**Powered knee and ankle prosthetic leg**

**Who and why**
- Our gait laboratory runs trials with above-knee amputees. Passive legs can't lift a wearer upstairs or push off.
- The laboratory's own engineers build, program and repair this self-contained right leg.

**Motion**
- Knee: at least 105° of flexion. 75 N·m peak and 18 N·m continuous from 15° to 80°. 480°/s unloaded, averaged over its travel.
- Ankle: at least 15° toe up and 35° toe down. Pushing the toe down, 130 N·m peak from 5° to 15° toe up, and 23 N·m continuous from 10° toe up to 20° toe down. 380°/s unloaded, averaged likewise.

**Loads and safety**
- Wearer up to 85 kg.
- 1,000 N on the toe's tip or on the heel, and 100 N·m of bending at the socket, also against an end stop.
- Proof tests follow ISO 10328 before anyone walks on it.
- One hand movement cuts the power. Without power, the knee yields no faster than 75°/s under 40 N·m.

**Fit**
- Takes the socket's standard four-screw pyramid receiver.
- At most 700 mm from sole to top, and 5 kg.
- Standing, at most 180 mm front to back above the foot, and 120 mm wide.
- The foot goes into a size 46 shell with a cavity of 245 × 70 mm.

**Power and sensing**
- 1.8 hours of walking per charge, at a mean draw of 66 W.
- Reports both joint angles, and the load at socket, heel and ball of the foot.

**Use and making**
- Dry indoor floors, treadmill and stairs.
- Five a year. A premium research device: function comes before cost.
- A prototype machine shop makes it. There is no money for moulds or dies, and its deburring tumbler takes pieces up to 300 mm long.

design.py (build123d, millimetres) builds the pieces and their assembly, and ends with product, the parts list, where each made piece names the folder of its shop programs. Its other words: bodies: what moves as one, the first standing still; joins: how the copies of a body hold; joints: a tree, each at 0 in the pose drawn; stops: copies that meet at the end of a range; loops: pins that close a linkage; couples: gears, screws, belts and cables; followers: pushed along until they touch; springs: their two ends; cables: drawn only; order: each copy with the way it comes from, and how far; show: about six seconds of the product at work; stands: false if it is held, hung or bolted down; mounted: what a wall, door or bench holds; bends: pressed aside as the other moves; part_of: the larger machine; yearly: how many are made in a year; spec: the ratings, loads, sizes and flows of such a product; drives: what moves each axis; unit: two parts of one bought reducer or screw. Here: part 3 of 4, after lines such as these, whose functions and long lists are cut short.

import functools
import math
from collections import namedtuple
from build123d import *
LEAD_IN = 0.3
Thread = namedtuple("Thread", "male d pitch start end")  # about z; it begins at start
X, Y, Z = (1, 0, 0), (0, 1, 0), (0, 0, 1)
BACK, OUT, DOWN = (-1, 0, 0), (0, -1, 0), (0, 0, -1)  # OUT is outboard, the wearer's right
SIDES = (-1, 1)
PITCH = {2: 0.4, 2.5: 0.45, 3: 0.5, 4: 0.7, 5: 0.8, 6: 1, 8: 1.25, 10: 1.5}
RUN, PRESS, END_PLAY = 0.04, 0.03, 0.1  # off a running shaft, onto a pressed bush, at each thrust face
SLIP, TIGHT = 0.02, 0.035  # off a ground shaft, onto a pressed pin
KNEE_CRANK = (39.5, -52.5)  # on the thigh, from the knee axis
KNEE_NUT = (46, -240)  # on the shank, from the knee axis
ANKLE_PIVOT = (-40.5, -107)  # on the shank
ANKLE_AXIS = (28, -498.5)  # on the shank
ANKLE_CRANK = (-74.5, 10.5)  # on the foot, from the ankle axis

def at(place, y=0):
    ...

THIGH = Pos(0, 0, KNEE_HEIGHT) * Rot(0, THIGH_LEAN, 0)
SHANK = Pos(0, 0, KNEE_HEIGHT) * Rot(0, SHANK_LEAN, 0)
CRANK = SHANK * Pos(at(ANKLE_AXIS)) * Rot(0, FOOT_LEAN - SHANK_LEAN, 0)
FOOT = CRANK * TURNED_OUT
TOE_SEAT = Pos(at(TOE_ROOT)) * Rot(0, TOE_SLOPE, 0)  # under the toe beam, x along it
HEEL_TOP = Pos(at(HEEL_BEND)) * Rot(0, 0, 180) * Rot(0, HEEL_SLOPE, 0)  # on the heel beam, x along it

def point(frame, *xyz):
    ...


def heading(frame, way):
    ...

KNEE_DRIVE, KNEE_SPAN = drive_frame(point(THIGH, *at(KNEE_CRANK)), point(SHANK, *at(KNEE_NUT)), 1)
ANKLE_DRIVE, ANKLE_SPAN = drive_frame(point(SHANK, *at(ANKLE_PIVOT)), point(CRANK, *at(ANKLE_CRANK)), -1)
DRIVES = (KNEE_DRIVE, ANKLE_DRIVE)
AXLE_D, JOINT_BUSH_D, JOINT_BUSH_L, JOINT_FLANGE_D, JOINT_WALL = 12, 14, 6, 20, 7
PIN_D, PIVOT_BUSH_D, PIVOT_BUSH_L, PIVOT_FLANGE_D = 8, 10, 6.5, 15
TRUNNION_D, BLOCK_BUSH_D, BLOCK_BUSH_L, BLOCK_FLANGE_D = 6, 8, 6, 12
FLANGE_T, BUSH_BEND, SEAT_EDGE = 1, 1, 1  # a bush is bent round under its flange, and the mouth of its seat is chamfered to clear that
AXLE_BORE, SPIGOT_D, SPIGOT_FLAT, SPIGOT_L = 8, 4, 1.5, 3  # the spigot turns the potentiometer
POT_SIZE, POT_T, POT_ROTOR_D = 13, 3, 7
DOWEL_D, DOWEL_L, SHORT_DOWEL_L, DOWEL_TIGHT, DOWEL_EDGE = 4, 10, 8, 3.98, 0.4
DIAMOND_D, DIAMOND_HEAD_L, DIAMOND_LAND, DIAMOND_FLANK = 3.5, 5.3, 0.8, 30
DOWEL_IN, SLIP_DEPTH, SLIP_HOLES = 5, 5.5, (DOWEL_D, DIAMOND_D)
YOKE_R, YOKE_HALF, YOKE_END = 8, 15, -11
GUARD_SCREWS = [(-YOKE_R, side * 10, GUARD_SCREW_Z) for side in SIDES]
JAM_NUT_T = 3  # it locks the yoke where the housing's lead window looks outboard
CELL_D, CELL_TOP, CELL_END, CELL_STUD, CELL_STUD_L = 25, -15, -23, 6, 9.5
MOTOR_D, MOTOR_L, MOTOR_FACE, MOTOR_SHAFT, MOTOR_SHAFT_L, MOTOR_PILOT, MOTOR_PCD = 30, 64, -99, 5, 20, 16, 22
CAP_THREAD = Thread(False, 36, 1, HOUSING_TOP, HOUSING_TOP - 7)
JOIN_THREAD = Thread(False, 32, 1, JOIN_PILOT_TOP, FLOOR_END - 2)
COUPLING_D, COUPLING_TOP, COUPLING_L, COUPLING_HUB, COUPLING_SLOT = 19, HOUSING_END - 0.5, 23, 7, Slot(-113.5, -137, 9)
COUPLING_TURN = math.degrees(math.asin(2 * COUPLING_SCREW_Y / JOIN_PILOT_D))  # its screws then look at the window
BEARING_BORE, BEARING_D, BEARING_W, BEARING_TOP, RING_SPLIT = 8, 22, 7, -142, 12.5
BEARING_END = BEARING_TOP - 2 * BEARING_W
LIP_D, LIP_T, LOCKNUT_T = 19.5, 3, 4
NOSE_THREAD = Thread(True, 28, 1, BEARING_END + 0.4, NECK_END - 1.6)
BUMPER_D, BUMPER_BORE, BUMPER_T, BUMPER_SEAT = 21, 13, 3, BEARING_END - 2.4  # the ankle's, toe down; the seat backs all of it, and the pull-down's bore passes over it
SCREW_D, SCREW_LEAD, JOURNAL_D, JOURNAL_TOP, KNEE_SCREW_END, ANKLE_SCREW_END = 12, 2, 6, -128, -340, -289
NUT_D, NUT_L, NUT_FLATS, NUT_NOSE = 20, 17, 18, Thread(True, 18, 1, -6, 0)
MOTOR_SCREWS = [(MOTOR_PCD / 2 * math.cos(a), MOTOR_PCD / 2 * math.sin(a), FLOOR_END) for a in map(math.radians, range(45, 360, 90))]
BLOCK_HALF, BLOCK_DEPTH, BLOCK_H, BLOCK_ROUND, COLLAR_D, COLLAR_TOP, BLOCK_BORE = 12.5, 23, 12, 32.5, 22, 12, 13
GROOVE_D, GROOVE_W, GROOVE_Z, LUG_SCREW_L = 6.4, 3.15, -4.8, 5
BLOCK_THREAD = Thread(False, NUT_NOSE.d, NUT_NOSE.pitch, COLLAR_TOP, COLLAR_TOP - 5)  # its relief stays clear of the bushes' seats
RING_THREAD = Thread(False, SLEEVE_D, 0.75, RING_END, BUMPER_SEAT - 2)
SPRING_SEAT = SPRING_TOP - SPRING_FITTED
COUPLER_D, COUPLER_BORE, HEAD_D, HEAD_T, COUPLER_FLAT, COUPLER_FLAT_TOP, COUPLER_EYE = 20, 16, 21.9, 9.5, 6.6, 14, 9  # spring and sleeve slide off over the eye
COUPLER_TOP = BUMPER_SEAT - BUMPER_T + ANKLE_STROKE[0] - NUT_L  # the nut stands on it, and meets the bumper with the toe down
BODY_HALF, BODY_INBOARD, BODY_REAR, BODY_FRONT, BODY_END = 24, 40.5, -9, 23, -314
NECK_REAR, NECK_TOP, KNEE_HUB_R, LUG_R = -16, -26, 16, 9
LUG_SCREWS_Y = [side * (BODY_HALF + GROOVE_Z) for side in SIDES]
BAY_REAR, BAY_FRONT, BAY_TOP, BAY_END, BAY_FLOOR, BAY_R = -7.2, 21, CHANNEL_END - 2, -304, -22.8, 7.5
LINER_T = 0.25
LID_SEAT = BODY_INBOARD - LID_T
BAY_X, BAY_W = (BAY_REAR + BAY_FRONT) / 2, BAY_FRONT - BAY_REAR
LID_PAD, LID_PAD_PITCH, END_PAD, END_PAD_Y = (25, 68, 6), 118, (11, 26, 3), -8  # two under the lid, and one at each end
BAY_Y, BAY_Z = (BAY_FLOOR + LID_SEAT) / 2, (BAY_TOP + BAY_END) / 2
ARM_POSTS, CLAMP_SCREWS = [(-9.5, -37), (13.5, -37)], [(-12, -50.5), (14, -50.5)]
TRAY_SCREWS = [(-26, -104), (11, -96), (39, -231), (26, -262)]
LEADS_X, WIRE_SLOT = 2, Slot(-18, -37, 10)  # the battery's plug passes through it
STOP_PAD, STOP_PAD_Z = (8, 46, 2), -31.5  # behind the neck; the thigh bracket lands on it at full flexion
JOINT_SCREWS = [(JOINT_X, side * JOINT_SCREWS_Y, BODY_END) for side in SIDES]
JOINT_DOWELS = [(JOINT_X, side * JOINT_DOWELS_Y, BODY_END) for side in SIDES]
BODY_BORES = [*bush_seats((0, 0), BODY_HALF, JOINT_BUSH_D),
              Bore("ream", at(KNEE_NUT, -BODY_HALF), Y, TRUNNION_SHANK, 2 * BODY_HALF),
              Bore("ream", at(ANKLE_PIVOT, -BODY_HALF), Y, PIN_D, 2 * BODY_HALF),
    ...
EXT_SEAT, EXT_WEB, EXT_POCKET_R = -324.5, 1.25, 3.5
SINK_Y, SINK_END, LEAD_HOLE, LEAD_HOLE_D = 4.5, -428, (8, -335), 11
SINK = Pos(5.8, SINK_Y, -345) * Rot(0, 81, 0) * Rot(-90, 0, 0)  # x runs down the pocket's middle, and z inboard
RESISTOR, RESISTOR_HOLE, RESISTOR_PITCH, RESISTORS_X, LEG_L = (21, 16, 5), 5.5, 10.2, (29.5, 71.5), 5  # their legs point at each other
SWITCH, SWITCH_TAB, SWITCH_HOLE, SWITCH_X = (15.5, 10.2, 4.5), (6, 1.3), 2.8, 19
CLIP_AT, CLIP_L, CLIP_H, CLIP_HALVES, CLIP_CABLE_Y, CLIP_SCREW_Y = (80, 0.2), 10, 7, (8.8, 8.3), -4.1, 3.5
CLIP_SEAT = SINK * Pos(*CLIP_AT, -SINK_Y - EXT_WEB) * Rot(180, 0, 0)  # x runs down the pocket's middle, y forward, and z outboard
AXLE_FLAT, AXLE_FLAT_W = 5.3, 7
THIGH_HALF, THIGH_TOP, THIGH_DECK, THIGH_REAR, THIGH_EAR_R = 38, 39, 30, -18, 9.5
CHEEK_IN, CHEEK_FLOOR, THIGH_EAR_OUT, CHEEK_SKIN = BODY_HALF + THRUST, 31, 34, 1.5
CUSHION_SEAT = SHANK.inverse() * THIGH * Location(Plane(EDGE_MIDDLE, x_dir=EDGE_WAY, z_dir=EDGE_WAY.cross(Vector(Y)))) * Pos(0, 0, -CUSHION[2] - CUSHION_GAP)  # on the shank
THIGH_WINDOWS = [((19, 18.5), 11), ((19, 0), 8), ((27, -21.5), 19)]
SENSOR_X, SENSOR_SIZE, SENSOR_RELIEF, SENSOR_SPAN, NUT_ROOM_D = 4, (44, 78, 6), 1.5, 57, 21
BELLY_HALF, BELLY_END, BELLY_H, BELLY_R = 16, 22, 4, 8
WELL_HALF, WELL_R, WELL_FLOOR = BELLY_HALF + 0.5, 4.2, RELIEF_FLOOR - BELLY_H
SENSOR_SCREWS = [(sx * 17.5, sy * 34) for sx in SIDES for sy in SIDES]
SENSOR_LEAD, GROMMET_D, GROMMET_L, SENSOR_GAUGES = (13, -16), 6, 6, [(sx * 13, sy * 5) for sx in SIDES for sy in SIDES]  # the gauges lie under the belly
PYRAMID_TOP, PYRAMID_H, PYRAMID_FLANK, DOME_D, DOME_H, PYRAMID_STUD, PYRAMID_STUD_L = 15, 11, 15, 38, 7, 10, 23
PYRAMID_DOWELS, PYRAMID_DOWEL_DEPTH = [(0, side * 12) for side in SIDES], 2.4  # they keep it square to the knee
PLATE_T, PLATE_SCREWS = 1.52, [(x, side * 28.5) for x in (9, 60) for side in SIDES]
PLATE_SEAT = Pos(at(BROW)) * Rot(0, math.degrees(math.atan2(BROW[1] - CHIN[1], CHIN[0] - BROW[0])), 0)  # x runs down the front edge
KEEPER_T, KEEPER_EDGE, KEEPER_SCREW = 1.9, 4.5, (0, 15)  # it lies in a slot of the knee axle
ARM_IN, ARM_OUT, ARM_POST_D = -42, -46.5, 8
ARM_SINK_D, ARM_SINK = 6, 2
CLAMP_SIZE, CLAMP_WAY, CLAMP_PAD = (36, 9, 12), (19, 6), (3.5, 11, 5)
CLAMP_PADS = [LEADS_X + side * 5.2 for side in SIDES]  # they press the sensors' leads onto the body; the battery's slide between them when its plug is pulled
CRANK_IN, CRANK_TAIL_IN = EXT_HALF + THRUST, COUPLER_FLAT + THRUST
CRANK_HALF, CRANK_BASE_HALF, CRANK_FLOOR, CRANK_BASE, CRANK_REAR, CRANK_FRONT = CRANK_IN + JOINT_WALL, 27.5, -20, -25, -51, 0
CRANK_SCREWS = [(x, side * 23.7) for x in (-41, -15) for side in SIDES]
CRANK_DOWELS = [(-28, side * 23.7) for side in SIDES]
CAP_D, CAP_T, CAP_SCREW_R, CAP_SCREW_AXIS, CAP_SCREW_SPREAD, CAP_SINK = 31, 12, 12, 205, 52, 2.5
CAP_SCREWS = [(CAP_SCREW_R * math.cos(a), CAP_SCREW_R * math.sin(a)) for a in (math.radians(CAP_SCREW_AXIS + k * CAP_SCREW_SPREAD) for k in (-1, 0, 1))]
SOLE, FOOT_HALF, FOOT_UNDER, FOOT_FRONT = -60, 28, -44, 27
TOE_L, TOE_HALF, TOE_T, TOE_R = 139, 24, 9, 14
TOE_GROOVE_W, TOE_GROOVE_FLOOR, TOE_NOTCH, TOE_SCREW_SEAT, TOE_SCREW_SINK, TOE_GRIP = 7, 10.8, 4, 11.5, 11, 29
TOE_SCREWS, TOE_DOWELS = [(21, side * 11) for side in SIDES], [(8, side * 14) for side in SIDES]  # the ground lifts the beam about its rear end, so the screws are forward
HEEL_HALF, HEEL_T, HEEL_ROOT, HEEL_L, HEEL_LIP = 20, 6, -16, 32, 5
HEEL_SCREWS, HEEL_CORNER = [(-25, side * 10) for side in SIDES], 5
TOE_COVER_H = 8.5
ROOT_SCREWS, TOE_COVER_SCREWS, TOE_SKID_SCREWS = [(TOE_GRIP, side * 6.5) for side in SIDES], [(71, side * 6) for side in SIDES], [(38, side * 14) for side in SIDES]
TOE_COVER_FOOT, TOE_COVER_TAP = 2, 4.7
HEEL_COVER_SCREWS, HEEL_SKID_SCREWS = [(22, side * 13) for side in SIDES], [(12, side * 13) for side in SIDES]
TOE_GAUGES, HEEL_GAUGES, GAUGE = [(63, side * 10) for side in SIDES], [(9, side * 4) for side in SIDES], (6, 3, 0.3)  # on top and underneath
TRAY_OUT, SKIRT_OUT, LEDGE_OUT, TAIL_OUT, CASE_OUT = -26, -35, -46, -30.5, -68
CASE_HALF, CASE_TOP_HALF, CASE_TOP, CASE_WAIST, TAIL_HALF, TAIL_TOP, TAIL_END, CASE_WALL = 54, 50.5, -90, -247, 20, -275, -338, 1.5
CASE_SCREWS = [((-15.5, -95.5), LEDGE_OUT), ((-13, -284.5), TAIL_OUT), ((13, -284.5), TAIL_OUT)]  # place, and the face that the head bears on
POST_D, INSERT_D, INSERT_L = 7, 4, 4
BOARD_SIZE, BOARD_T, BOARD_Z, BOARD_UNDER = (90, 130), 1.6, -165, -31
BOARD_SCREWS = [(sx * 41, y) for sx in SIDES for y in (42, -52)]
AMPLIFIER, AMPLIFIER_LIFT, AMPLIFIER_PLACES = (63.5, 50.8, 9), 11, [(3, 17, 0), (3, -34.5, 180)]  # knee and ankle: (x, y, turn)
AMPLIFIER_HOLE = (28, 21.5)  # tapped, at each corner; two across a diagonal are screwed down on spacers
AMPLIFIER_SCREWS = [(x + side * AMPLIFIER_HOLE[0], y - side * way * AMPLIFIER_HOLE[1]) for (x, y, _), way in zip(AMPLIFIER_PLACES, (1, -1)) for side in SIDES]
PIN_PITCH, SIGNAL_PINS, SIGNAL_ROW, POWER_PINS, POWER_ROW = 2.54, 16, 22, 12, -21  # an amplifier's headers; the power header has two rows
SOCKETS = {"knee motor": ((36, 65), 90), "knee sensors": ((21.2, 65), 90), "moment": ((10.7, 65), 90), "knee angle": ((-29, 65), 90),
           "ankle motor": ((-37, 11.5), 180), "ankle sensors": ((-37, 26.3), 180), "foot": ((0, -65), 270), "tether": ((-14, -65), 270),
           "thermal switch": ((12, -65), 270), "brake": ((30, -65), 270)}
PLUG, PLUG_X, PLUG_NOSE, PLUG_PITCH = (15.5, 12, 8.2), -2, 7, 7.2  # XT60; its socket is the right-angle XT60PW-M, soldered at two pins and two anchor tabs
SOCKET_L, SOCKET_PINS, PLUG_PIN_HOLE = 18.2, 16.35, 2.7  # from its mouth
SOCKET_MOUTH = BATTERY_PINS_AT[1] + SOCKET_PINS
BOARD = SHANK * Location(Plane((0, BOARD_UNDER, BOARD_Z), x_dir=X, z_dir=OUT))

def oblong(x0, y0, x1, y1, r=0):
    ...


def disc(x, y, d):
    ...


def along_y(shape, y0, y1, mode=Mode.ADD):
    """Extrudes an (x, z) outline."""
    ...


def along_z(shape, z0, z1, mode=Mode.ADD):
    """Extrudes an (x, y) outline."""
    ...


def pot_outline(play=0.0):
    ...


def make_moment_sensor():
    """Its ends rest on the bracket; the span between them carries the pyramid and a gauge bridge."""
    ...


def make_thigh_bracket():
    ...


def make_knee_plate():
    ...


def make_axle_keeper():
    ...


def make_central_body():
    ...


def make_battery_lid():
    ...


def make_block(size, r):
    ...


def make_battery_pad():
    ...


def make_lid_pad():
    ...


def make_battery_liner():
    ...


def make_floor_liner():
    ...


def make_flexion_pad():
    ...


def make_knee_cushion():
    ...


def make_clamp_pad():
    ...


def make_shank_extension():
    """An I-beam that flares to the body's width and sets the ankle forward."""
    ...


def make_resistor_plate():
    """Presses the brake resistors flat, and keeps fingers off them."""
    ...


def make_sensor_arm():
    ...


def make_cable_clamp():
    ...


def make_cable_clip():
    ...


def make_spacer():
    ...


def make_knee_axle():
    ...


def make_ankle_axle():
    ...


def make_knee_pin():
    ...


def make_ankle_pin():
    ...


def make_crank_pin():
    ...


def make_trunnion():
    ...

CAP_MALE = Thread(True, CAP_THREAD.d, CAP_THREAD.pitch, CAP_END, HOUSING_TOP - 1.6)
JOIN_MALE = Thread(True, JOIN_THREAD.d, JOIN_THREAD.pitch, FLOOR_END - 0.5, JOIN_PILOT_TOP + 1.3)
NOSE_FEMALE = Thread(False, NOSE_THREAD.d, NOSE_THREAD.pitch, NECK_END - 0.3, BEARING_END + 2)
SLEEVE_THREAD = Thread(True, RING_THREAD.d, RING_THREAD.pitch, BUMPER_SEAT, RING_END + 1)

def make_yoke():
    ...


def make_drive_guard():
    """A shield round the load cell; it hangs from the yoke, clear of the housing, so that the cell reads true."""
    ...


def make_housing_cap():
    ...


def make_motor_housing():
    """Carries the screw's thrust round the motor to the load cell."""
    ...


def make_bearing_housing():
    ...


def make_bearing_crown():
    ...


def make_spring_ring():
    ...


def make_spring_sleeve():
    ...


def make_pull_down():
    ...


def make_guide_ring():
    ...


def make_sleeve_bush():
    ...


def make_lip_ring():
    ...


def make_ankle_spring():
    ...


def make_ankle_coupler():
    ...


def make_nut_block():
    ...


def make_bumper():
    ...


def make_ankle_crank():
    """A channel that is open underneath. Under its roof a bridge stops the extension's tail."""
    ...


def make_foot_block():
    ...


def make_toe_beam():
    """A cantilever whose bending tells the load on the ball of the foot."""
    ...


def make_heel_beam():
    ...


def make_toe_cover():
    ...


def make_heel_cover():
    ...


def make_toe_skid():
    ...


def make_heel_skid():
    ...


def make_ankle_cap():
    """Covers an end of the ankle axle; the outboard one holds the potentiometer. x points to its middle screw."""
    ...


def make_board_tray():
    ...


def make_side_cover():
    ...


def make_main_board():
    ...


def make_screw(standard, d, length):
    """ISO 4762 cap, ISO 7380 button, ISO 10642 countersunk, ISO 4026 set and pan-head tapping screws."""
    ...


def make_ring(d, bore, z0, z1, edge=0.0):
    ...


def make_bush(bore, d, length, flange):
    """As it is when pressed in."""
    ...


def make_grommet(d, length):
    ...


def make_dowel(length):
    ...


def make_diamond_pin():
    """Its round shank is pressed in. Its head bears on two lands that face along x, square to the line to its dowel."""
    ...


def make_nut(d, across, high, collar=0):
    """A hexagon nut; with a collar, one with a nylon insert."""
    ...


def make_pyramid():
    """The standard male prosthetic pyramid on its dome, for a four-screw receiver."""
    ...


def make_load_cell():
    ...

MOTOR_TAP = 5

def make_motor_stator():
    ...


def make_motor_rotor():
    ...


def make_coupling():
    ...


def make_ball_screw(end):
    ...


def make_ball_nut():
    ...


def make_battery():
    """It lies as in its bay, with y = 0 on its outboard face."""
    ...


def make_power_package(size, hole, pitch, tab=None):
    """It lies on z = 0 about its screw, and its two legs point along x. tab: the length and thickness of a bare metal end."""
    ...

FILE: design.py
def make_pot_body():
    with BuildPart() as body:
        along_z(pot_outline(), 0, POT_T)
        Hole(POT_ROTOR_D / 2 + 0.03)
    return body.part


def make_pot_rotor():
    with BuildPart() as rotor:
        along_z(disc(0, 0, POT_ROTOR_D), 0, POT_T - 0.3)
        with BuildSketch():
            Circle(SPIGOT_D / 2)
            split(bisect_by=Plane.YZ.offset(SPIGOT_FLAT + 0.02), keep=Keep.BOTTOM)
        extrude(amount=POT_T, mode=Mode.SUBTRACT)
    return rotor.part


def make_amplifier():
    length, width, thick = AMPLIFIER
    with BuildPart() as amplifier:
        along_z(oblong(-length / 2, -width / 2, length / 2, width / 2, 1), AMPLIFIER_LIFT, AMPLIFIER_LIFT + thick)
        for pins, rows, y in ((SIGNAL_PINS, 1, SIGNAL_ROW), (POWER_PINS, 2, POWER_ROW)):
            along_z(oblong(-pins * PIN_PITCH / 2, y - rows * PIN_PITCH / 2, pins * PIN_PITCH / 2, y + rows * PIN_PITCH / 2), 0, AMPLIFIER_LIFT)
        with GridLocations(2 * AMPLIFIER_HOLE[0], 2 * AMPLIFIER_HOLE[1], 2, 2):
            Hole(1.5)
    return amplifier.part


def plug_key(half):
    return [(-half, 1), (half, 1), (half, 7.2), (2 - half, 7.2), (-half, 5.2)]


def make_battery_socket():
    with BuildPart() as housing:
        half = PLUG[0] / 2
        along_z([(4 - half, -SOCKET_L), (half - 4, -SOCKET_L), (half, 4 - SOCKET_L), (half, 0), (-half, 0), (-half, 4 - SOCKET_L)], 0, PLUG[2])
        along_y(plug_key(6.5), 0, -PLUG_NOSE, Mode.SUBTRACT)
    return housing.part


def make_battery_plug():
    with BuildPart() as plug:
        along_z(oblong(-PLUG[0] / 2, 0, PLUG[0] / 2, PLUG[1], 1), 0, PLUG[2])
        along_y(plug_key(6.5 + PRESS), 0, -PLUG_NOSE)
    return plug.part


# ================================================================ places
def facing(frame, where, z_dir, x_dir=None):
    """A place in a frame, with its z along z_dir."""
    return frame * Location(Plane(where, x_dir=x_dir or (X if abs(z_dir[0]) < 0.9 else Y), z_dir=z_dir))


def outboard(frame, place, y, x_dir=None):
    return facing(frame, at(place, y), OUT, x_dir)


def pair(frame, place, half, sign=1):
    """Two places on an axis across the leg, facing outward (or inward)."""
    return [facing(frame, at(place, side * half), (0, sign * side, 0)) for side in SIDES]


def down(drive, z):
    return drive * Pos(0, 0, z)


FLIP = Rot(180, 0, 0)
SENSOR = THIGH * Pos(SENSOR_X, 0, THIGH_TOP)
PLATE = THIGH * PLATE_SEAT
BLOCK = down(KNEE_DRIVE, -KNEE_SPAN)
TOE = FOOT * TOE_SEAT
TOE_TOP, TOE_UNDER = TOE * Pos(0, 0, TOE_T), TOE * FLIP
HEEL = FOOT * HEEL_TOP
HEEL_UNDER = HEEL * Pos(0, 0, -HEEL_T) * FLIP
CAP_WAY = (math.cos(math.radians(CAP_SCREW_AXIS)), 0, math.sin(math.radians(CAP_SCREW_AXIS)))
CAPS = [facing(CRANK, (0, side * CRANK_HALF, 0), (0, side, 0), CAP_WAY) for side in SIDES]
BEARINGS = [down(drive, BEARING_END + k * BEARING_W) for drive in DRIVES for k in (1, 0)]
CLAMP_AT = tuple((a + b) / 2 for a, b in zip(*CLAMP_SCREWS))
HEAT_SINK = SHANK * SINK
CLIP = SHANK * CLIP_SEAT
PLUG_AT = BOARD * Pos(PLUG_X, SOCKET_MOUTH, BOARD_T)
PINNED = [[SHANK * Pos(x, y, z - DOWEL_IN) for x, y, z in JOINT_DOWELS], [CRANK * Pos(x, y, CRANK_BASE - DOWEL_IN) for x, y in CRANK_DOWELS],
          [TOE * Pos(x, y, -DOWEL_IN) for x, y in TOE_DOWELS]]  # outboard and inboard, at each joint face

if __name__ == "__main__":
    joint_bush, pivot_bush = make_bush(AXLE_D, JOINT_BUSH_D, JOINT_BUSH_L, JOINT_FLANGE_D), make_bush(PIN_D, PIVOT_BUSH_D, PIVOT_BUSH_L, PIVOT_FLANGE_D)
    block_bush, spacer, trunnion = make_bush(TRUNNION_D, BLOCK_BUSH_D, BLOCK_BUSH_L, BLOCK_FLANGE_D), make_spacer(), make_trunnion()
    yoke, guard, housing_cap, motor_housing, bearing_housing = make_yoke(), make_drive_guard(), make_housing_cap(), make_motor_housing(), make_bearing_housing()
    load_cell, stator, rotor, coupling, ball_nut, locknut = make_load_cell(), make_motor_stator(), make_motor_rotor(), make_coupling(), make_ball_nut(), make_nut(BEARING_BORE, 13, LOCKNUT_T)
    inner_ring, outer_ring = make_ring(RING_SPLIT, BEARING_BORE, 0, BEARING_W, 0.2), make_ring(BEARING_D, RING_SPLIT + 0.1, 0, BEARING_W, LEAD_IN)
    pot_body, pot_rotor, gauge, amplifier, ankle_cap = make_pot_body(), make_pot_rotor(), make_block(GAUGE, 0), make_amplifier(), make_ankle_cap()
    dowel, short_dowel, battery_pad, clamp_pad = make_dowel(DOWEL_L), make_dowel(SHORT_DOWEL_L), make_battery_pad(), make_clamp_pad()
    jam_nut, amplifier_spacer = make_nut(CELL_STUD, 10, JAM_NUT_T), make_ring(6, 3.2, 0, AMPLIFIER_LIFT)
    brake_resistor, diamond_pin = make_power_package(RESISTOR, RESISTOR_HOLE, RESISTOR_PITCH), make_diamond_pin()
    insert, washer, screw = make_ring(INSERT_D, 3, -INSERT_L, 0), make_ring(10, 5.3, 0, 1), functools.cache(make_screw)
    assembly = Compound(children=[
        THIGH * make_thigh_bracket(),  # Thigh bracket-1
        THIGH * Pos(*SENSOR_LEAD, WELL_FLOOR) * make_grommet(GROMMET_D, GROMMET_L),  # Grommet-1
        facing(THIGH, at(THIGH_WINDOWS[0][0], -CHEEK_IN), Y) * make_grommet(THIGH_WINDOWS[0][1], 6),  # Window grommet-1
        SENSOR * make_moment_sensor(),  # Moment sensor-1
        SENSOR * Pos(0, 0, SENSOR_SIZE[2]) * make_pyramid(),  # Pyramid-1
        SENSOR * Pos(0, 0, -BELLY_H) * FLIP * make_nut(PYRAMID_STUD, 16, 8.4, 3),  # Pyramid nut-1
        *[SENSOR * Pos(x, y, SENSOR_SIZE[2] + PYRAMID_DOWEL_DEPTH - SHORT_DOWEL_L) * short_dowel for x, y in PYRAMID_DOWELS],  # Short dowel
        *[SENSOR * Pos(x, y, SENSOR_SIZE[2]) * screw("ISO4762", 4, 12) for x, y in SENSOR_SCREWS],  # Sensor screw
        PLATE * make_knee_plate(),  # Knee plate-1
        *[PLATE * Pos(x, y, PLATE_T) * screw("ISO7380", 2.5, 5) for x, y in PLATE_SCREWS],  # Plate screw
        outboard(THIGH, (0, 0), 0, Z) * make_knee_axle(),  # Knee axle-1
        outboard(THIGH, (0, 0), -CHEEK_FLOOR) * make_axle_keeper(),  # Axle keeper-1
        outboard(THIGH, KEEPER_SCREW, -CHEEK_FLOOR - KEEPER_T) * screw("ISO7380", 3, 6),  # Keeper screw-1
        outboard(THIGH, KNEE_CRANK, 0) * make_knee_pin(),  # Knee pin-1
        *[place * spacer for place in pair(THIGH, KNEE_CRANK, CHEEK_IN, -1)],  # Spacer
        SHANK * make_central_body(),  # Central body-1
        SHANK * make_shank_extension(),  # Shank extension-1
        *[SHANK * Pos(x, y, EXT_SEAT) * FLIP * screw("ISO4762", 6, 20) for x, y, _ in JOINT_SCREWS],  # Extension screw
        outboard(SHANK, ANKLE_AXIS, 0) * make_ankle_axle(),  # Ankle axle-1
        facing(SHANK, (ANKLE_AXIS[0] + AXLE_FLAT + 8, 0, ANKLE_AXIS[1]), X) * screw("ISO4026", 4, 8),  # Set screw-1
        outboard(SHANK, ANKLE_PIVOT, 0) * make_ankle_pin(),  # Ankle pin-1
        *[place * screw("ISO7380", 5, 10) for place in pair(THIGH, KNEE_CRANK, THIGH_EAR_OUT) + pair(SHANK, ANKLE_PIVOT, BODY_HALF)],  # Pin screw
        *[place * joint_bush for place in pair(SHANK, (0, 0), BODY_HALF) + pair(CRANK, (0, 0), CRANK_IN, -1)],  # Joint bush
        *[place * pivot_bush for place in pair(KNEE_DRIVE, (0, 0), YOKE_HALF) + pair(ANKLE_DRIVE, (0, 0), YOKE_HALF)],  # Pivot bush
        *[place * pivot_bush for place in pair(ANKLE_DRIVE, (0, -ANKLE_SPAN), COUPLER_FLAT)],  # Pivot bush
        SHANK * make_sensor_arm(),  # Sensor arm-1
        *[outboard(SHANK, p, ARM_OUT + ARM_SINK) * screw("ISO4762", 3, 25) for p in ARM_POSTS],  # Arm screw
        *[place * pot_body for place in (outboard(SHANK, (0, 0), ARM_IN), CAPS[0] * Pos(0, 0, 1))],  # Potentiometer
        *[place * pot_rotor for place in (outboard(THIGH, (0, 0), ARM_IN, Z), outboard(SHANK, ANKLE_AXIS, -CRANK_HALF - 1))],  # Potentiometer rotor
        outboard(SHANK, CLAMP_AT, -BODY_HALF) * make_cable_clamp(),  # Cable clamp-1
        *[outboard(SHANK, p, -BODY_HALF - CLAMP_SIZE[1] + 2) * screw("ISO4762", 3, 12) for p in CLAMP_SCREWS],  # Clamp screw
        *[outboard(SHANK, (x, CLAMP_AT[1]), -BODY_HALF - CLAMP_WAY[1] + CLAMP_PAD[2]) * clamp_pad for x in CLAMP_PADS],  # Clamp pad
        facing(SHANK, (NECK_REAR, 0, STOP_PAD_Z), BACK, Z) * make_flexion_pad(),  # Flexion pad-1
        SHANK * CUSHION_SEAT * make_knee_cushion(),  # Knee cushion-1
        *[SHANK * Pos(BAY_X, END_PAD_Y, z) * battery_pad for z in (BAY_END, BAY_TOP - END_PAD[2])],  # Battery pad
        *[facing(SHANK, (BAY_X, LID_SEAT, BAY_Z + side * LID_PAD_PITCH / 2), OUT) * make_lid_pad() for side in SIDES],  # Lid pad
        *[facing(SHANK, (x, BAY_Y, BAY_Z), X) * make_battery_liner() for x in (BAY_REAR, BAY_FRONT - LINER_T)],  # Battery liner
        facing(SHANK, (BAY_X, BAY_FLOOR, BAY_Z), Y) * make_floor_liner(),  # Floor liner-1
        SHANK * Pos(BAY_X, BAY_FLOOR + LINER_T, BAY_Z) * make_battery(),  # Battery-1
        SHANK * make_battery_lid(),  # Battery lid-1
        *[facing(SHANK, b.at, tuple(-v for v in b.way)) * screw("ISO4762", 2, 6) for b in BODY_BORES[-4:]],  # Lid screw
        SHANK * make_board_tray(),  # Board tray-1
        *[outboard(SHANK, p, TRAY_OUT) * screw("ISO7380", 3, 6) for p in TRAY_SCREWS],  # Tray screw
        *[BOARD * Pos(x, y, 0) * insert for x, y in BOARD_SCREWS],  # Insert
        *[outboard(SHANK, p, face + CASE_WALL) * insert for p, face in CASE_SCREWS],  # Insert
        BOARD * make_main_board(),  # Main board-1
        *[BOARD * Pos(x, y, BOARD_T) * screw("ISO7380", 3, 6) for x, y in BOARD_SCREWS],  # Case screw
        *[BOARD * Pos(x, y, BOARD_T) * Rot(0, 0, turn) * amplifier for x, y, turn in AMPLIFIER_PLACES],  # Servo amplifier
        *[BOARD * Pos(x, y, BOARD_T) * amplifier_spacer for x, y in AMPLIFIER_SCREWS],  # Amplifier spacer
        *[BOARD * Pos(x, y) * FLIP * screw("ISO7380", 3, 20) for x, y in AMPLIFIER_SCREWS],  # Amplifier screw
        *[HEAT_SINK * Pos(x, 0) * Rot(0, 0, turn) * brake_resistor for x, turn in zip(RESISTORS_X, (0, 180))],  # Brake resistor
        HEAT_SINK * Pos(0, 0, RESISTOR[2]) * make_resistor_plate(),  # Resistor plate-1
        *[HEAT_SINK * Pos(x, 0, RESISTOR[2] + PLATE_T) * screw("ISO7380", 3, 12) for x in RESISTORS_X],  # Resistor screw
        HEAT_SINK * Pos(SWITCH_X, 0) * Rot(0, 0, 180) * make_power_package(SWITCH, SWITCH_HOLE, 2 * PIN_PITCH, SWITCH_TAB),  # Thermal switch-1
        HEAT_SINK * Pos(SWITCH_X, 0, SWITCH_TAB[1]) * screw("ISO7380", 3, 6),  # Switch screw-1
        facing(SHANK, at(LEAD_HOLE, SINK_Y), Y) * make_grommet(LEAD_HOLE_D, 6),  # Window grommet-2
        CLIP * make_cable_clip(),  # Cable clip-1
        CLIP * Pos(0, CLIP_SCREW_Y, CLIP_H) * screw("ISO7380", 3, 12),  # Clip screw-1
        PLUG_AT * make_battery_socket(),  # Battery socket-1
        PLUG_AT * make_battery_plug(),  # Battery plug-1

        SHANK * make_side_cover(),  # Side cover-1
        *[outboard(SHANK, p, face) * screw("ISO7380", 3, 6) for p, face in CASE_SCREWS],  # Case screw
        *[drive * yoke for drive in DRIVES],  # Yoke
        *[drive * guard for drive in DRIVES],  # Drive guard
        *[facing(drive, p, BACK) * screw("TAPPING", 2.9, 25) for drive in DRIVES for p in GUARD_SCREWS],  # Guard screw
        *[down(drive, YOKE_END - JAM_NUT_T) * jam_nut for drive in DRIVES],  # Jam nut
        *[drive * load_cell for drive in DRIVES],  # Load cell
        *[drive * housing_cap for drive in DRIVES],  # Housing cap
        *[drive * motor_housing for drive in DRIVES],  # Motor housing
        *[down(drive, MOTOR_FACE) * stator for drive in DRIVES],  # Motor stator
        *[down(drive, MOTOR_FACE) * rotor for drive in DRIVES],  # Motor rotor
        *[drive * Pos(p) * FLIP * screw("ISO4762", 3, 8) for drive in DRIVES for p in MOTOR_SCREWS],  # Motor screw
        *[down(drive, COUPLING_TOP) * Rot(0, 0, -COUPLING_TURN) * coupling for drive in DRIVES],  # Coupling
        *[drive * bearing_housing for drive in DRIVES],  # Bearing housing
        *[place * inner_ring for place in BEARINGS],  # Bearing inner ring
        *[place * outer_ring for place in BEARINGS],  # Bearing outer ring
        *[down(drive, BEARING_TOP) * locknut for drive in DRIVES],  # Locknut
        down(ANKLE_DRIVE, BUMPER_SEAT - BUMPER_T) * make_bumper(),  # Bumper-1
        KNEE_DRIVE * make_bearing_crown(),  # Bearing crown-1
        KNEE_DRIVE * make_ball_screw(KNEE_SCREW_END),  # Knee ball screw-1
        down(BLOCK, COLLAR_TOP) * ball_nut,  # Knee ball nut-1
        BLOCK * make_nut_block(),  # Nut block-1
        *[place * block_bush for place in pair(BLOCK, (0, 0), BLOCK_HALF)],  # Block bush
        *[place * trunnion for place in pair(SHANK, KNEE_NUT, BODY_HALF)],  # Trunnion
        *[facing(SHANK, (KNEE_NUT[0] + GROOVE_D / 2 + LUG_SCREW_L, y, KNEE_NUT[1]), X) * screw("ISO4026", 3, LUG_SCREW_L) for y in LUG_SCREWS_Y],  # Lug screw
        ANKLE_DRIVE * make_ball_screw(ANKLE_SCREW_END),  # Ankle ball screw-1
        down(ANKLE_DRIVE, COUPLER_TOP) * ball_nut,  # Ankle ball nut-1
        ANKLE_DRIVE * make_spring_ring(),  # Spring ring-1
        ANKLE_DRIVE * make_spring_sleeve(),  # Spring sleeve-1
        ANKLE_DRIVE * make_pull_down(),  # Pull-down-1
        ANKLE_DRIVE * make_sleeve_bush(),  # Sleeve bush-1
        ANKLE_DRIVE * make_guide_ring(),  # Guide ring-1
        ANKLE_DRIVE * make_lip_ring(),  # Lip ring-1
        down(ANKLE_DRIVE, SPRING_SEAT) * make_ankle_spring(),  # Ankle spring-1
        ANKLE_DRIVE * make_ankle_coupler(),  # Ankle coupler-1
        CRANK * make_ankle_crank(),  # Ankle crank-1
        outboard(CRANK, ANKLE_CRANK, 0) * make_crank_pin(),  # Crank pin-1
        *[place * washer for place in pair(CRANK, ANKLE_CRANK, CRANK_HALF)],  # Washer
        *[place * screw("ISO4762", 5, 10) for place in pair(CRANK, ANKLE_CRANK, CRANK_HALF + 1)],  # Crank pin screw
        *[place * ankle_cap for place in CAPS],  # Ankle cap
        *[place * screw("ISO4762", 2.5, 16) for p in CAP_SCREWS for place in pair(CRANK, p, CRANK_HALF + CAP_T - CAP_SINK)],  # Cap screw
        FOOT * make_foot_block(),  # Foot block-1
        *[CRANK * Pos(x, y, CRANK_FLOOR) * screw("ISO4762", 4, 12) for x, y in CRANK_SCREWS],  # Foot screw
        *[place * dowel for place, _ in PINNED],  # Dowel
        *[place * diamond_pin for _, place in PINNED],  # Diamond pin
        TOE * make_toe_beam(),  # Toe beam-1
        *[TOE * Pos(x, y, TOE_SCREW_SEAT) * screw("ISO4762", 6, 20) for x, y in TOE_SCREWS],  # Toe screw
        FOOT * make_heel_beam(),  # Heel beam-1
        *[FOOT * Pos(x, y, FOOT_UNDER + 0.1) * FLIP * screw("ISO10642", 5, 16) for x, y in HEEL_SCREWS],  # Heel screw
        *[SENSOR * Pos(x, y, -BELLY_H) * FLIP * Rot(0, 0, 90) * gauge for x, y in SENSOR_GAUGES],  # Strain gauge
        *[face * Pos(x, y) * gauge for face in (TOE_TOP, TOE_UNDER) for x, y in TOE_GAUGES],  # Strain gauge
        *[face * Pos(x, y) * gauge for face in (HEEL, HEEL_UNDER) for x, y in HEEL_GAUGES],  # Strain gauge
        TOE_TOP * make_toe_cover(),  # Toe cover-1
        TOE_UNDER * make_toe_skid(),  # Toe skid-1
        HEEL * make_heel_cover(),  # Heel cover-1
        HEEL_UNDER * make_heel_skid(),  # Heel skid-1
        *[TOE_TOP * Pos(x, y, TOE_COVER_FOOT) * screw("ISO7380", 2.5, 6) for x, y in TOE_COVER_SCREWS],  # Toe cover screw
        *[HEEL * Pos(x, y, 2.5) * screw("ISO7380", 2.5, 8) for x, y in HEEL_COVER_SCREWS],  # Cover screw
        *[face * Pos(x, y, 2) * screw("ISO7380", 2.5, 8) for face, some in ((TOE_UNDER, TOE_SKID_SCREWS), (HEEL_UNDER, HEEL_SKID_SCREWS)) for x, y in some],  # Cover screw
        *[TOE_TOP * Pos(x, y, TOE_COVER_H) * screw("ISO7380", 2.5, 8) for x, y in ROOT_SCREWS],  # Cover screw
    ])

# ================================================================ product
BLACK, BRIGHT, NYLON = "#191916 anodised", "aluminium", "#181a1d plastic"
ALLOY, STEEL = "aluminium 7075-T6", "stainless steel 420"


def made(material, finish, *names):
    return {name: {"folder": name.lower().replace(" ", "_").replace("-", "_"), "material": material, "finish": finish} for name in names}


def listed(thread):
    return {"male": thread.male, "d": thread.d, "pitch": thread.pitch, "from": [0, 0, thread.start], "to": [0, 0, thread.end]}


def copies(name, *numbers):
    return [f"{name}-{n}" for n in numbers or (1,)]


def first(*names):
    return [f"{name}-1" for name in names]


def lined_bush(bore, d, length, flange, grams):
    return {"bought": f"self-lubricating flanged bush ISO 3547, PTFE lined, bronze backed, {bore} x {d} x {length + FLANGE_T}, flange {flange}", "finish": "bronze", "grams": grams}


def steel_screw(name, finish="stainless steel"):
    return {"bought": name, "finish": finish}


MOTOR = "brushless servo motor 30 x 64, four poles, 200 W, 36 V, 20.5 mNm/A, with Hall sensors"
BEARING = "angular contact ball bearing 708, 8 x 22 x 7, shielded"
POT = "precision potentiometer 10 k, 13 x 13 x 3, hollow rotor"
KNEE_SCREW, ANKLE_SCREW = (f"ball screw 12 x 2 with nut, {JOURNAL_TOP - end} long, machined ends" for end in (KNEE_SCREW_END, ANKLE_SCREW_END))
LOCK_THREAD = Thread(True, BEARING_BORE, 0.75, BEARING_TOP + LOCKNUT_T + 2, BEARING_TOP - 1)
PIECES = {
    **made(ALLOY, BLACK, "Thigh bracket", "Knee plate", "Central body", "Battery lid", "Shank extension", "Sensor arm", "Yoke", "Housing cap", "Motor housing",
           "Bearing housing", "Bearing crown", "Spring sleeve", "Pull-down", "Ankle coupler", "Spacer", "Nut block", "Resistor plate"),
    **made(ALLOY, BRIGHT, "Moment sensor", "Spring ring", "Ankle crank", "Foot block", "Toe beam", "Heel beam"),
    **made(STEEL, "stainless steel", "Knee axle", "Ankle axle", "Knee pin", "Ankle pin", "Crank pin", "Trunnion"),
    **made("stainless steel 304", "blackened steel", "Axle keeper"),
    **made("spring steel", "zinc steel", "Ankle spring"),  # oil-tempered chrome-silicon wire, as in die springs
    **made("PA12", NYLON, "Board tray", "Side cover", "Drive guard", "Cable clamp", "Cable clip", "Ankle cap", "Toe cover", "Toe skid", "Heel cover", "Heel skid"),
    **made("acetal (POM)", "black plastic", "Sleeve bush", "Guide ring", "Lip ring"),
    **made("rubber NBR", "black rubber", "Bumper", "Knee cushion"),
    **made("polyurethane", "black plastic", "Flexion pad"),  # 75 Shore D; it sees about 13 MPa
    **made("foam", "black foam", "Battery pad", "Lid pad", "Clamp pad"),
    **made("PET", "white plastic", "Battery liner", "Floor liner"),
    **made("FR4", "green plastic", "Main board"),
    "Joint bush": lined_bush(AXLE_D, JOINT_BUSH_D, JOINT_BUSH_L, JOINT_FLANGE_D, 3.5),
    "Pivot bush": lined_bush(PIN_D, PIVOT_BUSH_D, PIVOT_BUSH_L, PIVOT_FLANGE_D, 2.4),
    "Block bush": lined_bush(TRUNNION_D, BLOCK_BUSH_D, BLOCK_BUSH_L, BLOCK_FLANGE_D, 1.7),
    "Pyramid": {"bought": "male prosthetic pyramid adapter with M10 stud and two pin holes", "material": STEEL, "finish": "#77756f metal", "grams": 61,
                "threads": [listed(Thread(True, PYRAMID_STUD, PITCH[PYRAMID_STUD], -PYRAMID_STUD_L, 0))]},
    "Motor stator": {"bought": MOTOR, "finish": "stainless steel", "grams": 225,
                     "threads": [{"male": False, "d": 3, "pitch": 0.5, "from": [x, y, 0], "to": [x, y, MOTOR_TAP + 1]} for x, y, _ in MOTOR_SCREWS]},
    "Motor rotor": {"bought": MOTOR, "finish": "steel", "grams": 65},
    "Coupling": {"bought": f"helical beam clamp coupling {COUPLING_D} x {COUPLING_L}, 7075, bores 5 and 6, 0.6 N m reversing, 2.5 N m peak", "finish": "aluminium", "grams": 15},
    "Knee ball screw": {"bought": KNEE_SCREW, "finish": "steel", "grams": 155, "threads": [listed(LOCK_THREAD)]},
    "Knee ball nut": {"bought": KNEE_SCREW, "finish": "steel", "grams": 32, "threads": [listed(NUT_NOSE)]},
    "Ankle ball screw": {"bought": ANKLE_SCREW, "finish": "steel", "grams": 115, "threads": [listed(LOCK_THREAD)]},
    "Ankle ball nut": {"bought": ANKLE_SCREW, "finish": "steel", "grams": 32, "threads": [listed(NUT_NOSE)]},
    "Bearing inner ring": {"bought": BEARING, "finish": "steel", "grams": 4},
    "Bearing outer ring": {"bought": BEARING, "finish": "steel", "grams": 8},
    "Load cell": {"bought": "tension and compression load cell 5 kN, safe to 7.5 kN, 25 mm, M6 studs", "finish": "#3a3a38 metal", "grams": 24,
                  "threads": [listed(Thread(True, CELL_STUD, 1, z + way * CELL_STUD_L, z)) for z, way in ((CELL_TOP, 1), (CELL_END, -1))]},
    "Potentiometer": {"bought": POT, "finish": "black plastic", "grams": 0.8},
    "Potentiometer rotor": {"bought": POT, "finish": "white plastic", "grams": 0.2},
    "Strain gauge": {"bought": "semiconductor strain gauge 500 ohm, backed", "finish": "#b06a28 plastic", "grams": 0.01},
    "Battery": {"bought": "lithium polymer battery 8S 29.6 V 4000 mAh with protection board, thermistor and pull loop", "finish": "#2a3f8f plastic", "grams": 620},
    "Servo amplifier": {"bought": "PWM brushless servo amplifier module 10 to 80 V, 12 A, 25 A peak", "finish": "aluminium", "grams": 85,
                        "threads": [{"male": False, "d": 3, "pitch": 0.5, "from": [x, y, AMPLIFIER_LIFT], "to": [x, y, AMPLIFIER_LIFT + AMPLIFIER[2]]}
                                    for x in (-AMPLIFIER_HOLE[0], AMPLIFIER_HOLE[0]) for y in (-AMPLIFIER_HOLE[1], AMPLIFIER_HOLE[1])]},
    "Amplifier spacer": {"bought": f"round spacer 3.2 x 6 x {AMPLIFIER_LIFT}, aluminium", "finish": "aluminium", "grams": 0.6},
    "Brake resistor": {"bought": "thick-film power resistor 5.6 ohm 150 W, TO-247, insulated back", "finish": "black plastic", "grams": 3.5},
    "Thermal switch": {"bought": "bimetal thermal cut-out, opens at 60 C, TO-220", "finish": "black plastic", "grams": 2},
    "Battery socket": {"bought": "XT60PW-M board socket 60 A", "finish": "#55595c plastic", "grams": 4},
    "Battery plug": {"bought": "XT60 cable plug 60 A", "finish": "#55595c plastic", "grams": 5},
    "Grommet": {"bought": f"rubber sleeve grommet 3 x {GROMMET_D} x {GROMMET_L}, flanged", "material": "rubber", "finish": "black rubber", "grams": 0.3},
    "Window grommet": {"bought": "rubber sleeve grommet 8 x 11 x 6, flanged", "material": "rubber", "finish": "black rubber", "grams": 0.4},
    "Locknut": {"bought": "ISO4035 M8x0.75"},
    "Jam nut": {"bought": "ISO4035 M6"},
    "Pyramid nut": {"bought": "ISO7040 M10"},
    "Short dowel": {"bought": f"ISO2338 {DOWEL_D}x{SHORT_DOWEL_L}"},
    "Dowel": {"bought": f"ISO2338 {DOWEL_D}x{DOWEL_L}"},
    "Diamond pin": {"bought": f"diamond locating pin {DOWEL_D} x {DOWEL_L}, hardened, shank m6, head {DIAMOND_D - SLIP:g} x {DIAMOND_HEAD_L}", "finish": "steel", "grams": 0.7},
    "Insert": {"bought": "INSERT M3x4"},
    "Washer": steel_screw("ISO7089 M5"),
    "Sensor screw": steel_screw("ISO4762 M4x12", "blackened steel"),
    "Plate screw": steel_screw("ISO7380 M2.5x5"),
    "Keeper screw": steel_screw("ISO7380 M3x6"),
    "Extension screw": steel_screw("ISO4762 M6x20", "blackened steel"),
    "Set screw": steel_screw("ISO4026 M4x8"),
    "Lug screw": steel_screw(f"ISO4026 M3x{LUG_SCREW_L}", "blackened steel"),
    "Pin screw": steel_screw("ISO7380 M5x10"),
    "Arm screw": steel_screw("ISO4762 M3x25", "blackened steel"),
    "Clamp screw": steel_screw("ISO4762 M3x12"),
    "Clip screw": steel_screw("ISO7380 M3x12", "blackened steel"),
    "Lid screw": steel_screw("ISO4762 M2x6", "blackened steel"),
    "Tray screw": steel_screw("ISO7380 M3x6"),
    "Case screw": steel_screw("ISO7380 M3x6"),
    "Amplifier screw": steel_screw("ISO7380 M3x20"),
    "Resistor screw": steel_screw("ISO7380 M3x12", "blackened steel"),
    "Switch screw": steel_screw("ISO7380 M3x6", "blackened steel"),
    "Guard screw": steel_screw("TAPPING 2.9x25"),
    "Motor screw": steel_screw("ISO4762 M3x8", "blackened steel"),
    "Crank pin screw": steel_screw("ISO4762 M5x10"),
    "Cap screw": steel_screw("ISO4762 M2.5x16"),
    "Foot screw": steel_screw("ISO4762 M4x12 12.9 zinc flake", "zinc flake steel"),  # tightened to 4 N m, which keeps the joint shut under a load on the toe
    "Toe screw": steel_screw("ISO4762 M6x20", "blackened steel"),
    "Heel screw": steel_screw("ISO10642 M5x16"),
    "Toe cover screw": steel_screw("ISO7380 M2.5x6"),
    "Cover screw": steel_screw("ISO7380 M2.5x8"),
}
for name, threads in {"Housing cap": [CAP_MALE], "Motor housing": [CAP_THREAD, JOIN_THREAD], "Bearing housing": [JOIN_MALE, NOSE_THREAD], "Bearing crown": [NOSE_FEMALE],
                      "Spring ring": [NOSE_FEMALE, RING_THREAD], "Spring sleeve": [SLEEVE_THREAD], "Nut block": [BLOCK_THREAD]}.items():
    PIECES[name]["threads"] = [listed(t) for t in threads]


def span(name, start, stop):
    return copies(name, *range(start, stop + 1))


def housing_of(n):
    return [*(f"{name}-{n}" for name in ("Yoke", "Drive guard", "Jam nut", "Load cell", "Housing cap", "Motor housing", "Motor stator", "Bearing housing")),
            *(c for name in ("Pivot bush", "Guard screw", "Bearing outer ring") for c in span(name, 2 * n - 1, 2 * n)), *span("Motor screw", 4 * n - 3, 4 * n)]


def rotor_of(n, ball_screw):
    return [ball_screw, *(f"{name}-{n}" for name in ("Motor rotor", "Coupling", "Locknut")), *span("Bearing inner ring", 2 * n - 1, 2 * n)]


def pins_of(n):
    return [f"Dowel-{n}", f"Diamond pin-{n}"]


BODIES = {
    "thigh": first("Thigh bracket"),
    "shank": [*first("Central body", "Shank extension", "Ankle axle", "Set screw", "Ankle pin", "Sensor arm", "Potentiometer", "Cable clamp", "Battery",
                     "Battery lid", "Board tray", "Main board", "Battery socket", "Battery plug", "Side cover"), "Potentiometer rotor-2", *copies("Pin screw", 3, 4),
              *(c for name in ("Extension screw", "Joint bush", "Trunnion", "Arm screw", "Clamp screw", "Servo amplifier", "Battery liner", "Clamp pad",
                               "Lug screw", "Battery pad", "Lid pad", "Brake resistor", "Resistor screw") for c in copies(name, 1, 2)),
              *first("Dowel", "Diamond pin", "Flexion pad", "Knee cushion", "Floor liner", "Resistor plate", "Thermal switch", "Switch screw", "Cable clip", "Clip screw"), "Window grommet-2", *span("Amplifier spacer", 1, 4), *span("Amplifier screw", 1, 4),
              *span("Lid screw", 1, 4), *span("Tray screw", 1, 4), *span("Insert", 1, 7), *span("Case screw", 1, 7)],
    "foot": [*first("Ankle crank", "Crank pin", "Foot block", "Toe beam", "Heel beam", "Toe cover", "Toe skid", "Heel cover", "Heel skid"), "Potentiometer-2",
             *copies("Joint bush", 3, 4), *(c for name in ("Washer", "Crank pin screw", "Ankle cap", "Heel screw") for c in copies(name, 1, 2)), *span("Cap screw", 1, 6),
             *span("Foot screw", 1, 4), *copies("Dowel", 2, 3), *copies("Diamond pin", 2, 3), *span("Toe screw", 1, 2), *span("Strain gauge", 5, 12), *span("Cover screw", 1, 8), *span("Toe cover screw", 1, 2)],
    "knee drive": [*housing_of(1), "Bearing crown-1"],
    "knee screw": rotor_of(1, "Knee ball screw-1"),
    "knee nut": [*first("Knee ball nut", "Nut block"), *copies("Block bush", 1, 2)],
    "ankle drive": [*housing_of(2), *first("Spring ring", "Bumper", "Spring sleeve", "Sleeve bush", "Ankle spring")],
    "ankle screw": rotor_of(2, "Ankle ball screw-1"),
    "coupler": [*first("Ankle ball nut", "Ankle coupler"), *copies("Pivot bush", 5, 6)],
    "pull-down": first("Pull-down", "Guide ring", "Lip ring"),
}
# Every thread of the drives and pivots is set with medium threadlocker
JOINS = [
    *([f"Joint bush-{n}", host, "press"] for host, some in (("Central body-1", (1, 2)), ("Ankle crank-1", (3, 4))) for n in some),
    *([f"Pivot bush-{2 * k + n}", host, "press"] for k, host in enumerate(("Yoke-1", "Yoke-2", "Ankle coupler-1")) for n in (1, 2)),
    *([bush, "Nut block-1", "press"] for bush in copies("Block bush", 1, 2)), *([dowel, "Moment sensor-1", "press"] for dowel in copies("Short dowel", 1, 2)),
    *([trunnion, "Central body-1", "press"] for trunnion in copies("Trunnion", 1, 2)),
    ["Sleeve bush-1", "Spring sleeve-1", "press"], *([ring, "Pull-down-1", "press"] for ring in first("Guide ring", "Lip ring")),
    *([pin, host, "press"] for n, host in enumerate(first("Shank extension", "Foot block", "Foot block"), 1) for pin in pins_of(n)),
    *([insert, "Board tray-1", "press"] for insert in span("Insert", 1, 7)),  # knurled, and sunk in hot
    *([f"Strain gauge-{4 * k + n}", host, "glue"] for k, host in enumerate(first("Moment sensor", "Toe beam", "Heel beam")) for n in range(1, 5)),
    *([f"Coupling-{n}", shaft, "clamp"] for n, side in ((1, "Knee"), (2, "Ankle")) for shaft in (f"Motor rotor-{n}", f"{side} ball screw-1")),
    *([part, "Main board-1", "solder"] for part in ("Servo amplifier-1", "Servo amplifier-2", "Battery socket-1")),
    ["Battery plug-1", "Battery socket-1", "press"],  # its spring contacts hold it, and a hand pulls it out
    *([grommet, "Thigh bracket-1", "press"] for grommet in first("Grommet", "Window grommet")), ["Window grommet-2", "Shank extension-1", "press"],
    *([part, "Central body-1", "glue"] for part in [*copies("Battery pad", 1, 2), *copies("Battery liner", 1, 2), *first("Floor liner", "Flexion pad", "Knee cushion")]),
    *([pad, "Battery lid-1", "glue"] for pad in copies("Lid pad", 1, 2)), *([pad, "Cable clamp-1", "glue"] for pad in copies("Clamp pad", 1, 2)),
    ["Bumper-1", "Spring ring-1", "glue"],
    ["Potentiometer-1", "Sensor arm-1", "glue"], ["Potentiometer-2", "Ankle cap-1", "glue"],
]


# ---------------------------------------------------------------- order of assembly
def put(what, frame=None, way=None, travel=30):
    step = {"put": what if isinstance(what, list) else [what]}
    return {**step, "from": heading(frame, way), "travel": travel} if frame else step


def each_side(name, numbers, frame, travel=30):
    return [put(f"{name}-{n}", frame, (0, side, 0), travel) for n, side in zip(numbers, SIDES)]


def from_within(name, numbers, frame, length, out):
    """Flanged bushes that are pressed outward from between two walls."""
    return [{"put": [f"{name}-{n}"], "path": [heading(frame, (0, -side * (length + 0.5), 0)), heading(frame, out)]} for n, side in zip(numbers, SIDES)]


def group(name, *steps):
    return {"group": name, "steps": list(steps)}


def drive_steps(n, side, *retainer):
    drive, bearings = DRIVES[n - 1], (2 * n - 1, 2 * n)
    return [put(f"Bearing housing-{n}"),
            *(put([f"Bearing inner ring-{k}", f"Bearing outer ring-{k}"], drive, DOWN) for k in bearings),
            *(put(part, drive, DOWN) for part in first(*retainer)),
            put(first(f"{side} ball screw", f"{side} ball nut"), drive, DOWN, 70),
            put(f"Locknut-{n}", drive, Z, 50),
            group(f"{side} motor", put(f"Motor housing-{n}"), put([f"Motor stator-{n}", f"Motor rotor-{n}"], drive, Z, 100), put(span("Motor screw", 4 * n - 3, 4 * n), drive, DOWN),
                  put(f"Coupling-{n}", drive, DOWN)),
            put(f"@{side} motor", drive, Z, 40), put(f"Housing cap-{n}", drive, Z), put(f"Load cell-{n}", drive, Z), put(f"Jam nut-{n}", drive, Z),
            group(f"{side} yoke", put(f"Yoke-{n}"), *each_side("Pivot bush", bearings, drive)),
            put(f"@{side} yoke", drive, Z), put(f"Drive guard-{n}", drive, X), put(copies("Guard screw", *bearings), drive, BACK, 40)]


ORDER = [
    put("Central body-1"), *each_side("Joint bush", (1, 2), SHANK), put("Flexion pad-1", SHANK, BACK), put("Knee cushion-1", SHANK * CUSHION_SEAT, Z),
    group("extension", put("Shank extension-1"), put(pins_of(1), SHANK, Z), put("Window grommet-2", SHANK, Y), put("Thermal switch-1", SHANK, Y), put("Switch screw-1", SHANK, Y),
          put(copies("Brake resistor", 1, 2), SHANK, Y), put("Resistor plate-1", SHANK, Y), put(copies("Resistor screw", 1, 2), SHANK, Y)),
    put("@extension", SHANK, DOWN), {"put": copies("Extension screw", 1), "path": [heading(SHANK, (0, 0, -21)), heading(SHANK, (0, -40, 0))]},
    {"put": copies("Extension screw", 2), "path": [heading(SHANK, (0, 0, -21)), heading(SHANK, (0, 40, 0))]},
    group("foot", put("Foot block-1"), put(pins_of(2), FOOT, Z), put(pins_of(3), TOE, Z),
          group("heel", put("Heel beam-1"), put(copies("Strain gauge", 9, 10), HEEL, Z), put(copies("Strain gauge", 11, 12), HEEL, DOWN),
                put("Heel cover-1", HEEL, Z), put(copies("Cover screw", 1, 2), HEEL, Z), put("Heel skid-1", HEEL, DOWN), put(copies("Cover screw", 5, 6), HEEL, DOWN)),
          put("@heel", FOOT, DOWN, 40), put(copies("Heel screw", 1, 2), FOOT, DOWN),
          group("toe", put("Toe beam-1"), put(copies("Strain gauge", 5, 6), TOE, Z), put(copies("Strain gauge", 7, 8), TOE, DOWN),
                put("Toe skid-1", TOE, DOWN), put(copies("Cover screw", 3, 4), TOE, DOWN)),
          put("@toe", TOE, Z), put(span("Toe screw", 1, 2), TOE, Z), put("Toe cover-1", TOE, Z), put(copies("Cover screw", 7, 8) + copies("Toe cover screw", 1, 2), TOE, Z),
          group("crank", put("Ankle crank-1"), *from_within("Joint bush", (3, 4), CRANK, JOINT_BUSH_L, (0, 0, 40))),
          put("@crank", CRANK, Z, 40), put(span("Foot screw", 1, 4), CRANK, Z, 50)),
    {"put": ["@foot"], "path": [heading(CRANK, (-12, 0, -6)), heading(CRANK, (0, 0, -45))]}, put("Ankle axle-1", CRANK, OUT, 50), put("Set screw-1", SHANK, X),
    group("ankle drive", *drive_steps(2, "Ankle", "Spring ring", "Bumper"),
          put("Ankle coupler-1", ANKLE_DRIVE, DOWN, 80),
          group("pull-down", put("Pull-down-1"), put("Lip ring-1", ANKLE_DRIVE, Z, 90), put("Guide ring-1", ANKLE_DRIVE, DOWN, 90)), put("@pull-down", ANKLE_DRIVE, DOWN, 250),
          *each_side("Pivot bush", (5, 6), ANKLE_DRIVE), put("Ankle spring-1", ANKLE_DRIVE, DOWN, 250),
          group("sleeve", put("Spring sleeve-1"), put("Sleeve bush-1", ANKLE_DRIVE, Z, 90)), put("@sleeve", ANKLE_DRIVE, DOWN, 250)),
    put("@ankle drive", SHANK, BACK, 60), put("Ankle pin-1", SHANK, OUT, 60), *each_side("Pin screw", (3, 4), SHANK),
    put("Crank pin-1", CRANK, OUT, 50), *each_side("Washer", (1, 2), CRANK), *each_side("Crank pin screw", (1, 2), CRANK),
    group("ankle sensor", put("Ankle cap-1"), put(["Potentiometer-2", "Potentiometer rotor-2"], CRANK, Y)),
    put("@ankle sensor", CRANK, OUT), put("Ankle cap-2", CRANK, Y), put(copies("Cap screw", 1, 3, 5), CRANK, OUT), put(copies("Cap screw", 2, 4, 6), CRANK, Y),
    group("bracket", put("Thigh bracket-1"), put("Grommet-1", THIGH, Z), put("Window grommet-1", THIGH, Y, 10)),
    put("@bracket", SHANK, Z, 90), put("Knee axle-1", THIGH, Y, 90),
    {"put": ["Axle keeper-1"], "path": [heading(THIGH, (0, 0, 2)), heading(THIGH, (0, -30, 0))]}, put("Keeper screw-1", THIGH, OUT),
    group("knee drive", *drive_steps(1, "Knee", "Bearing crown"), group("block", put("Nut block-1"), *each_side("Block bush", (1, 2), BLOCK)), put("@block", KNEE_DRIVE, DOWN, 170)),
    put("@knee drive", SHANK, X, 60), *each_side("Trunnion", (1, 2), SHANK), put(copies("Lug screw", 1, 2), SHANK, X), put(copies("Spacer", 1, 2), SHANK, Z, 14),
    put("Knee pin-1", THIGH, OUT, 80), *each_side("Pin screw", (1, 2), THIGH),
    group("moment sensor", put("Moment sensor-1"), put(copies("Short dowel", 1, 2), THIGH, Z), put(span("Strain gauge", 1, 4), THIGH, DOWN),
          put("Pyramid-1", THIGH, Z), put("Pyramid nut-1", THIGH, DOWN)),
    put("@moment sensor", THIGH, Z), put(span("Sensor screw", 1, 4), THIGH, Z), put("Knee plate-1", PLATE, Z), put(span("Plate screw", 1, 4), PLATE, Z),
    group("knee sensor", put("Sensor arm-1"), put(first("Potentiometer", "Potentiometer rotor"), SHANK, Y)),
    put("@knee sensor", SHANK, OUT), put(copies("Arm screw", 1, 2), SHANK, OUT, 40),
    put("Floor liner-1", SHANK, Y, 70), put(copies("Battery liner", 1, 2), SHANK, Y, 70), put(copies("Battery pad", 1, 2), SHANK, Y, 70), put("Battery-1", SHANK, Y, 70),
    group("lid", put("Battery lid-1"), put(copies("Lid pad", 1, 2), SHANK, OUT)), put("@lid", SHANK, Y),
    put(copies("Lid screw", 1, 2), SHANK, X), put(copies("Lid screw", 3, 4), SHANK, BACK),
    group("tray", put("Board tray-1"), put(span("Insert", 1, 7), SHANK, OUT)),
    put("@tray", SHANK, OUT), put(span("Tray screw", 1, 4), SHANK, OUT),
    group("board", put("Main board-1"), put("Battery socket-1", SHANK, OUT), put(span("Amplifier spacer", 1, 4), SHANK, OUT),
          put(copies("Servo amplifier", 1, 2), SHANK, OUT), put(span("Amplifier screw", 1, 4), SHANK, Y)),
    put("@board", SHANK, OUT), put(span("Case screw", 1, 4), SHANK, OUT),
    put("Cable clip-1", SHANK, OUT), put("Clip screw-1", SHANK, OUT),
    put("Side cover-1", SHANK, OUT, 50), put(span("Case screw", 5, 7), SHANK, OUT),
    {"put": ["Battery plug-1"], "path": [heading(SHANK, (0, 0, 11)), heading(SHANK, (0, -40, 0))]},
    group("clamp", put("Cable clamp-1"), put(copies("Clamp pad", 1, 2), SHANK, Y)), put("@clamp", SHANK, OUT), put(copies("Clamp screw", 1, 2), SHANK, OUT),
]


# ---------------------------------------------------------------- leads
def lead(d, colour, *runs):
    """runs: (body, frame, [(point, direction), ...])"""
    return {"d": d, "finish": f"{colour} plastic",
            "through": [[body, point(frame, *p), heading(frame, tuple(Vector(way).normalized()))] for body, frame, stops in runs for p, way in stops]}


def mouth(name, along=0.0, high=1.5, deep=0.0):
    """The mouth of a socket on the board, or a place so deep inside it, on the shank."""
    (x, y), facing_to = SOCKETS[name]
    x, y = x - deep * math.cos(math.radians(facing_to)), y - deep * math.sin(math.radians(facing_to))
    return (x + along * (facing_to != 180), BOARD_UNDER - BOARD_T - high, BOARD_Z + y + along * (facing_to == 180))


def knee_lead(d, colour, start, lane, end):
    """Runs down the drive, turns in a loop that rolls as the knee bends, and comes up over the tray's edge."""
    low, back = -118 - lane, 29 - lane
    return lead(d, colour, ("knee drive", KNEE_DRIVE, [*start, ((3.5 + lane, -21.3, -66), DOWN), ((3.5 + lane, -21.3, low + 10 + lane), DOWN), ((-6.3, -21.5, low), BACK)]),
                ("shank", SHANK, [((back, -21.7, -106), Z), ((back, -21.7, -88), Z), (((back + end[0]) / 2, -28.5, -79 + lane), (end[0] - back, -13, 0)), ((end[0], end[1] - 1, -89), DOWN), (end, DOWN)]))


def from_motor(x):
    return [((x, -14.9, -39), (0, -1, -1)), ((x, -21, -52), DOWN)]


def ankle_lead(d, colour, start, end):
    return lead(d, colour, ("ankle drive", ANKLE_DRIVE, start), ("shank", SHANK, [((-43, -27.5, end[2]), OUT), (end, X)]))


def battery_lead(colour, side):
    """It runs loose through the clamp, and the bow above takes up the 10 mm by which the plug is pulled."""
    x, end = LEADS_X + 1.6 * side, (PLUG_X + side * PLUG_PITCH / 2, BOARD_UNDER - BOARD_T - PLUG[2] / 2, BOARD_Z + SOCKET_MOUTH + PLUG[1])
    return lead(3, colour, ("shank", SHANK, [((BAY_X + side * 2, 12, -110), Z), ((BAY_X + side * 2, 10, -97), (0, -0.2, 1)), ((x, -8, -45), Z), ((x, -8, -31), Z), ((x, -18, -21.5), OUT),
                                             ((x, -28, -31), DOWN), ((x, -28, -44), DOWN), ((x, -28, -56), DOWN), (end, DOWN)]))
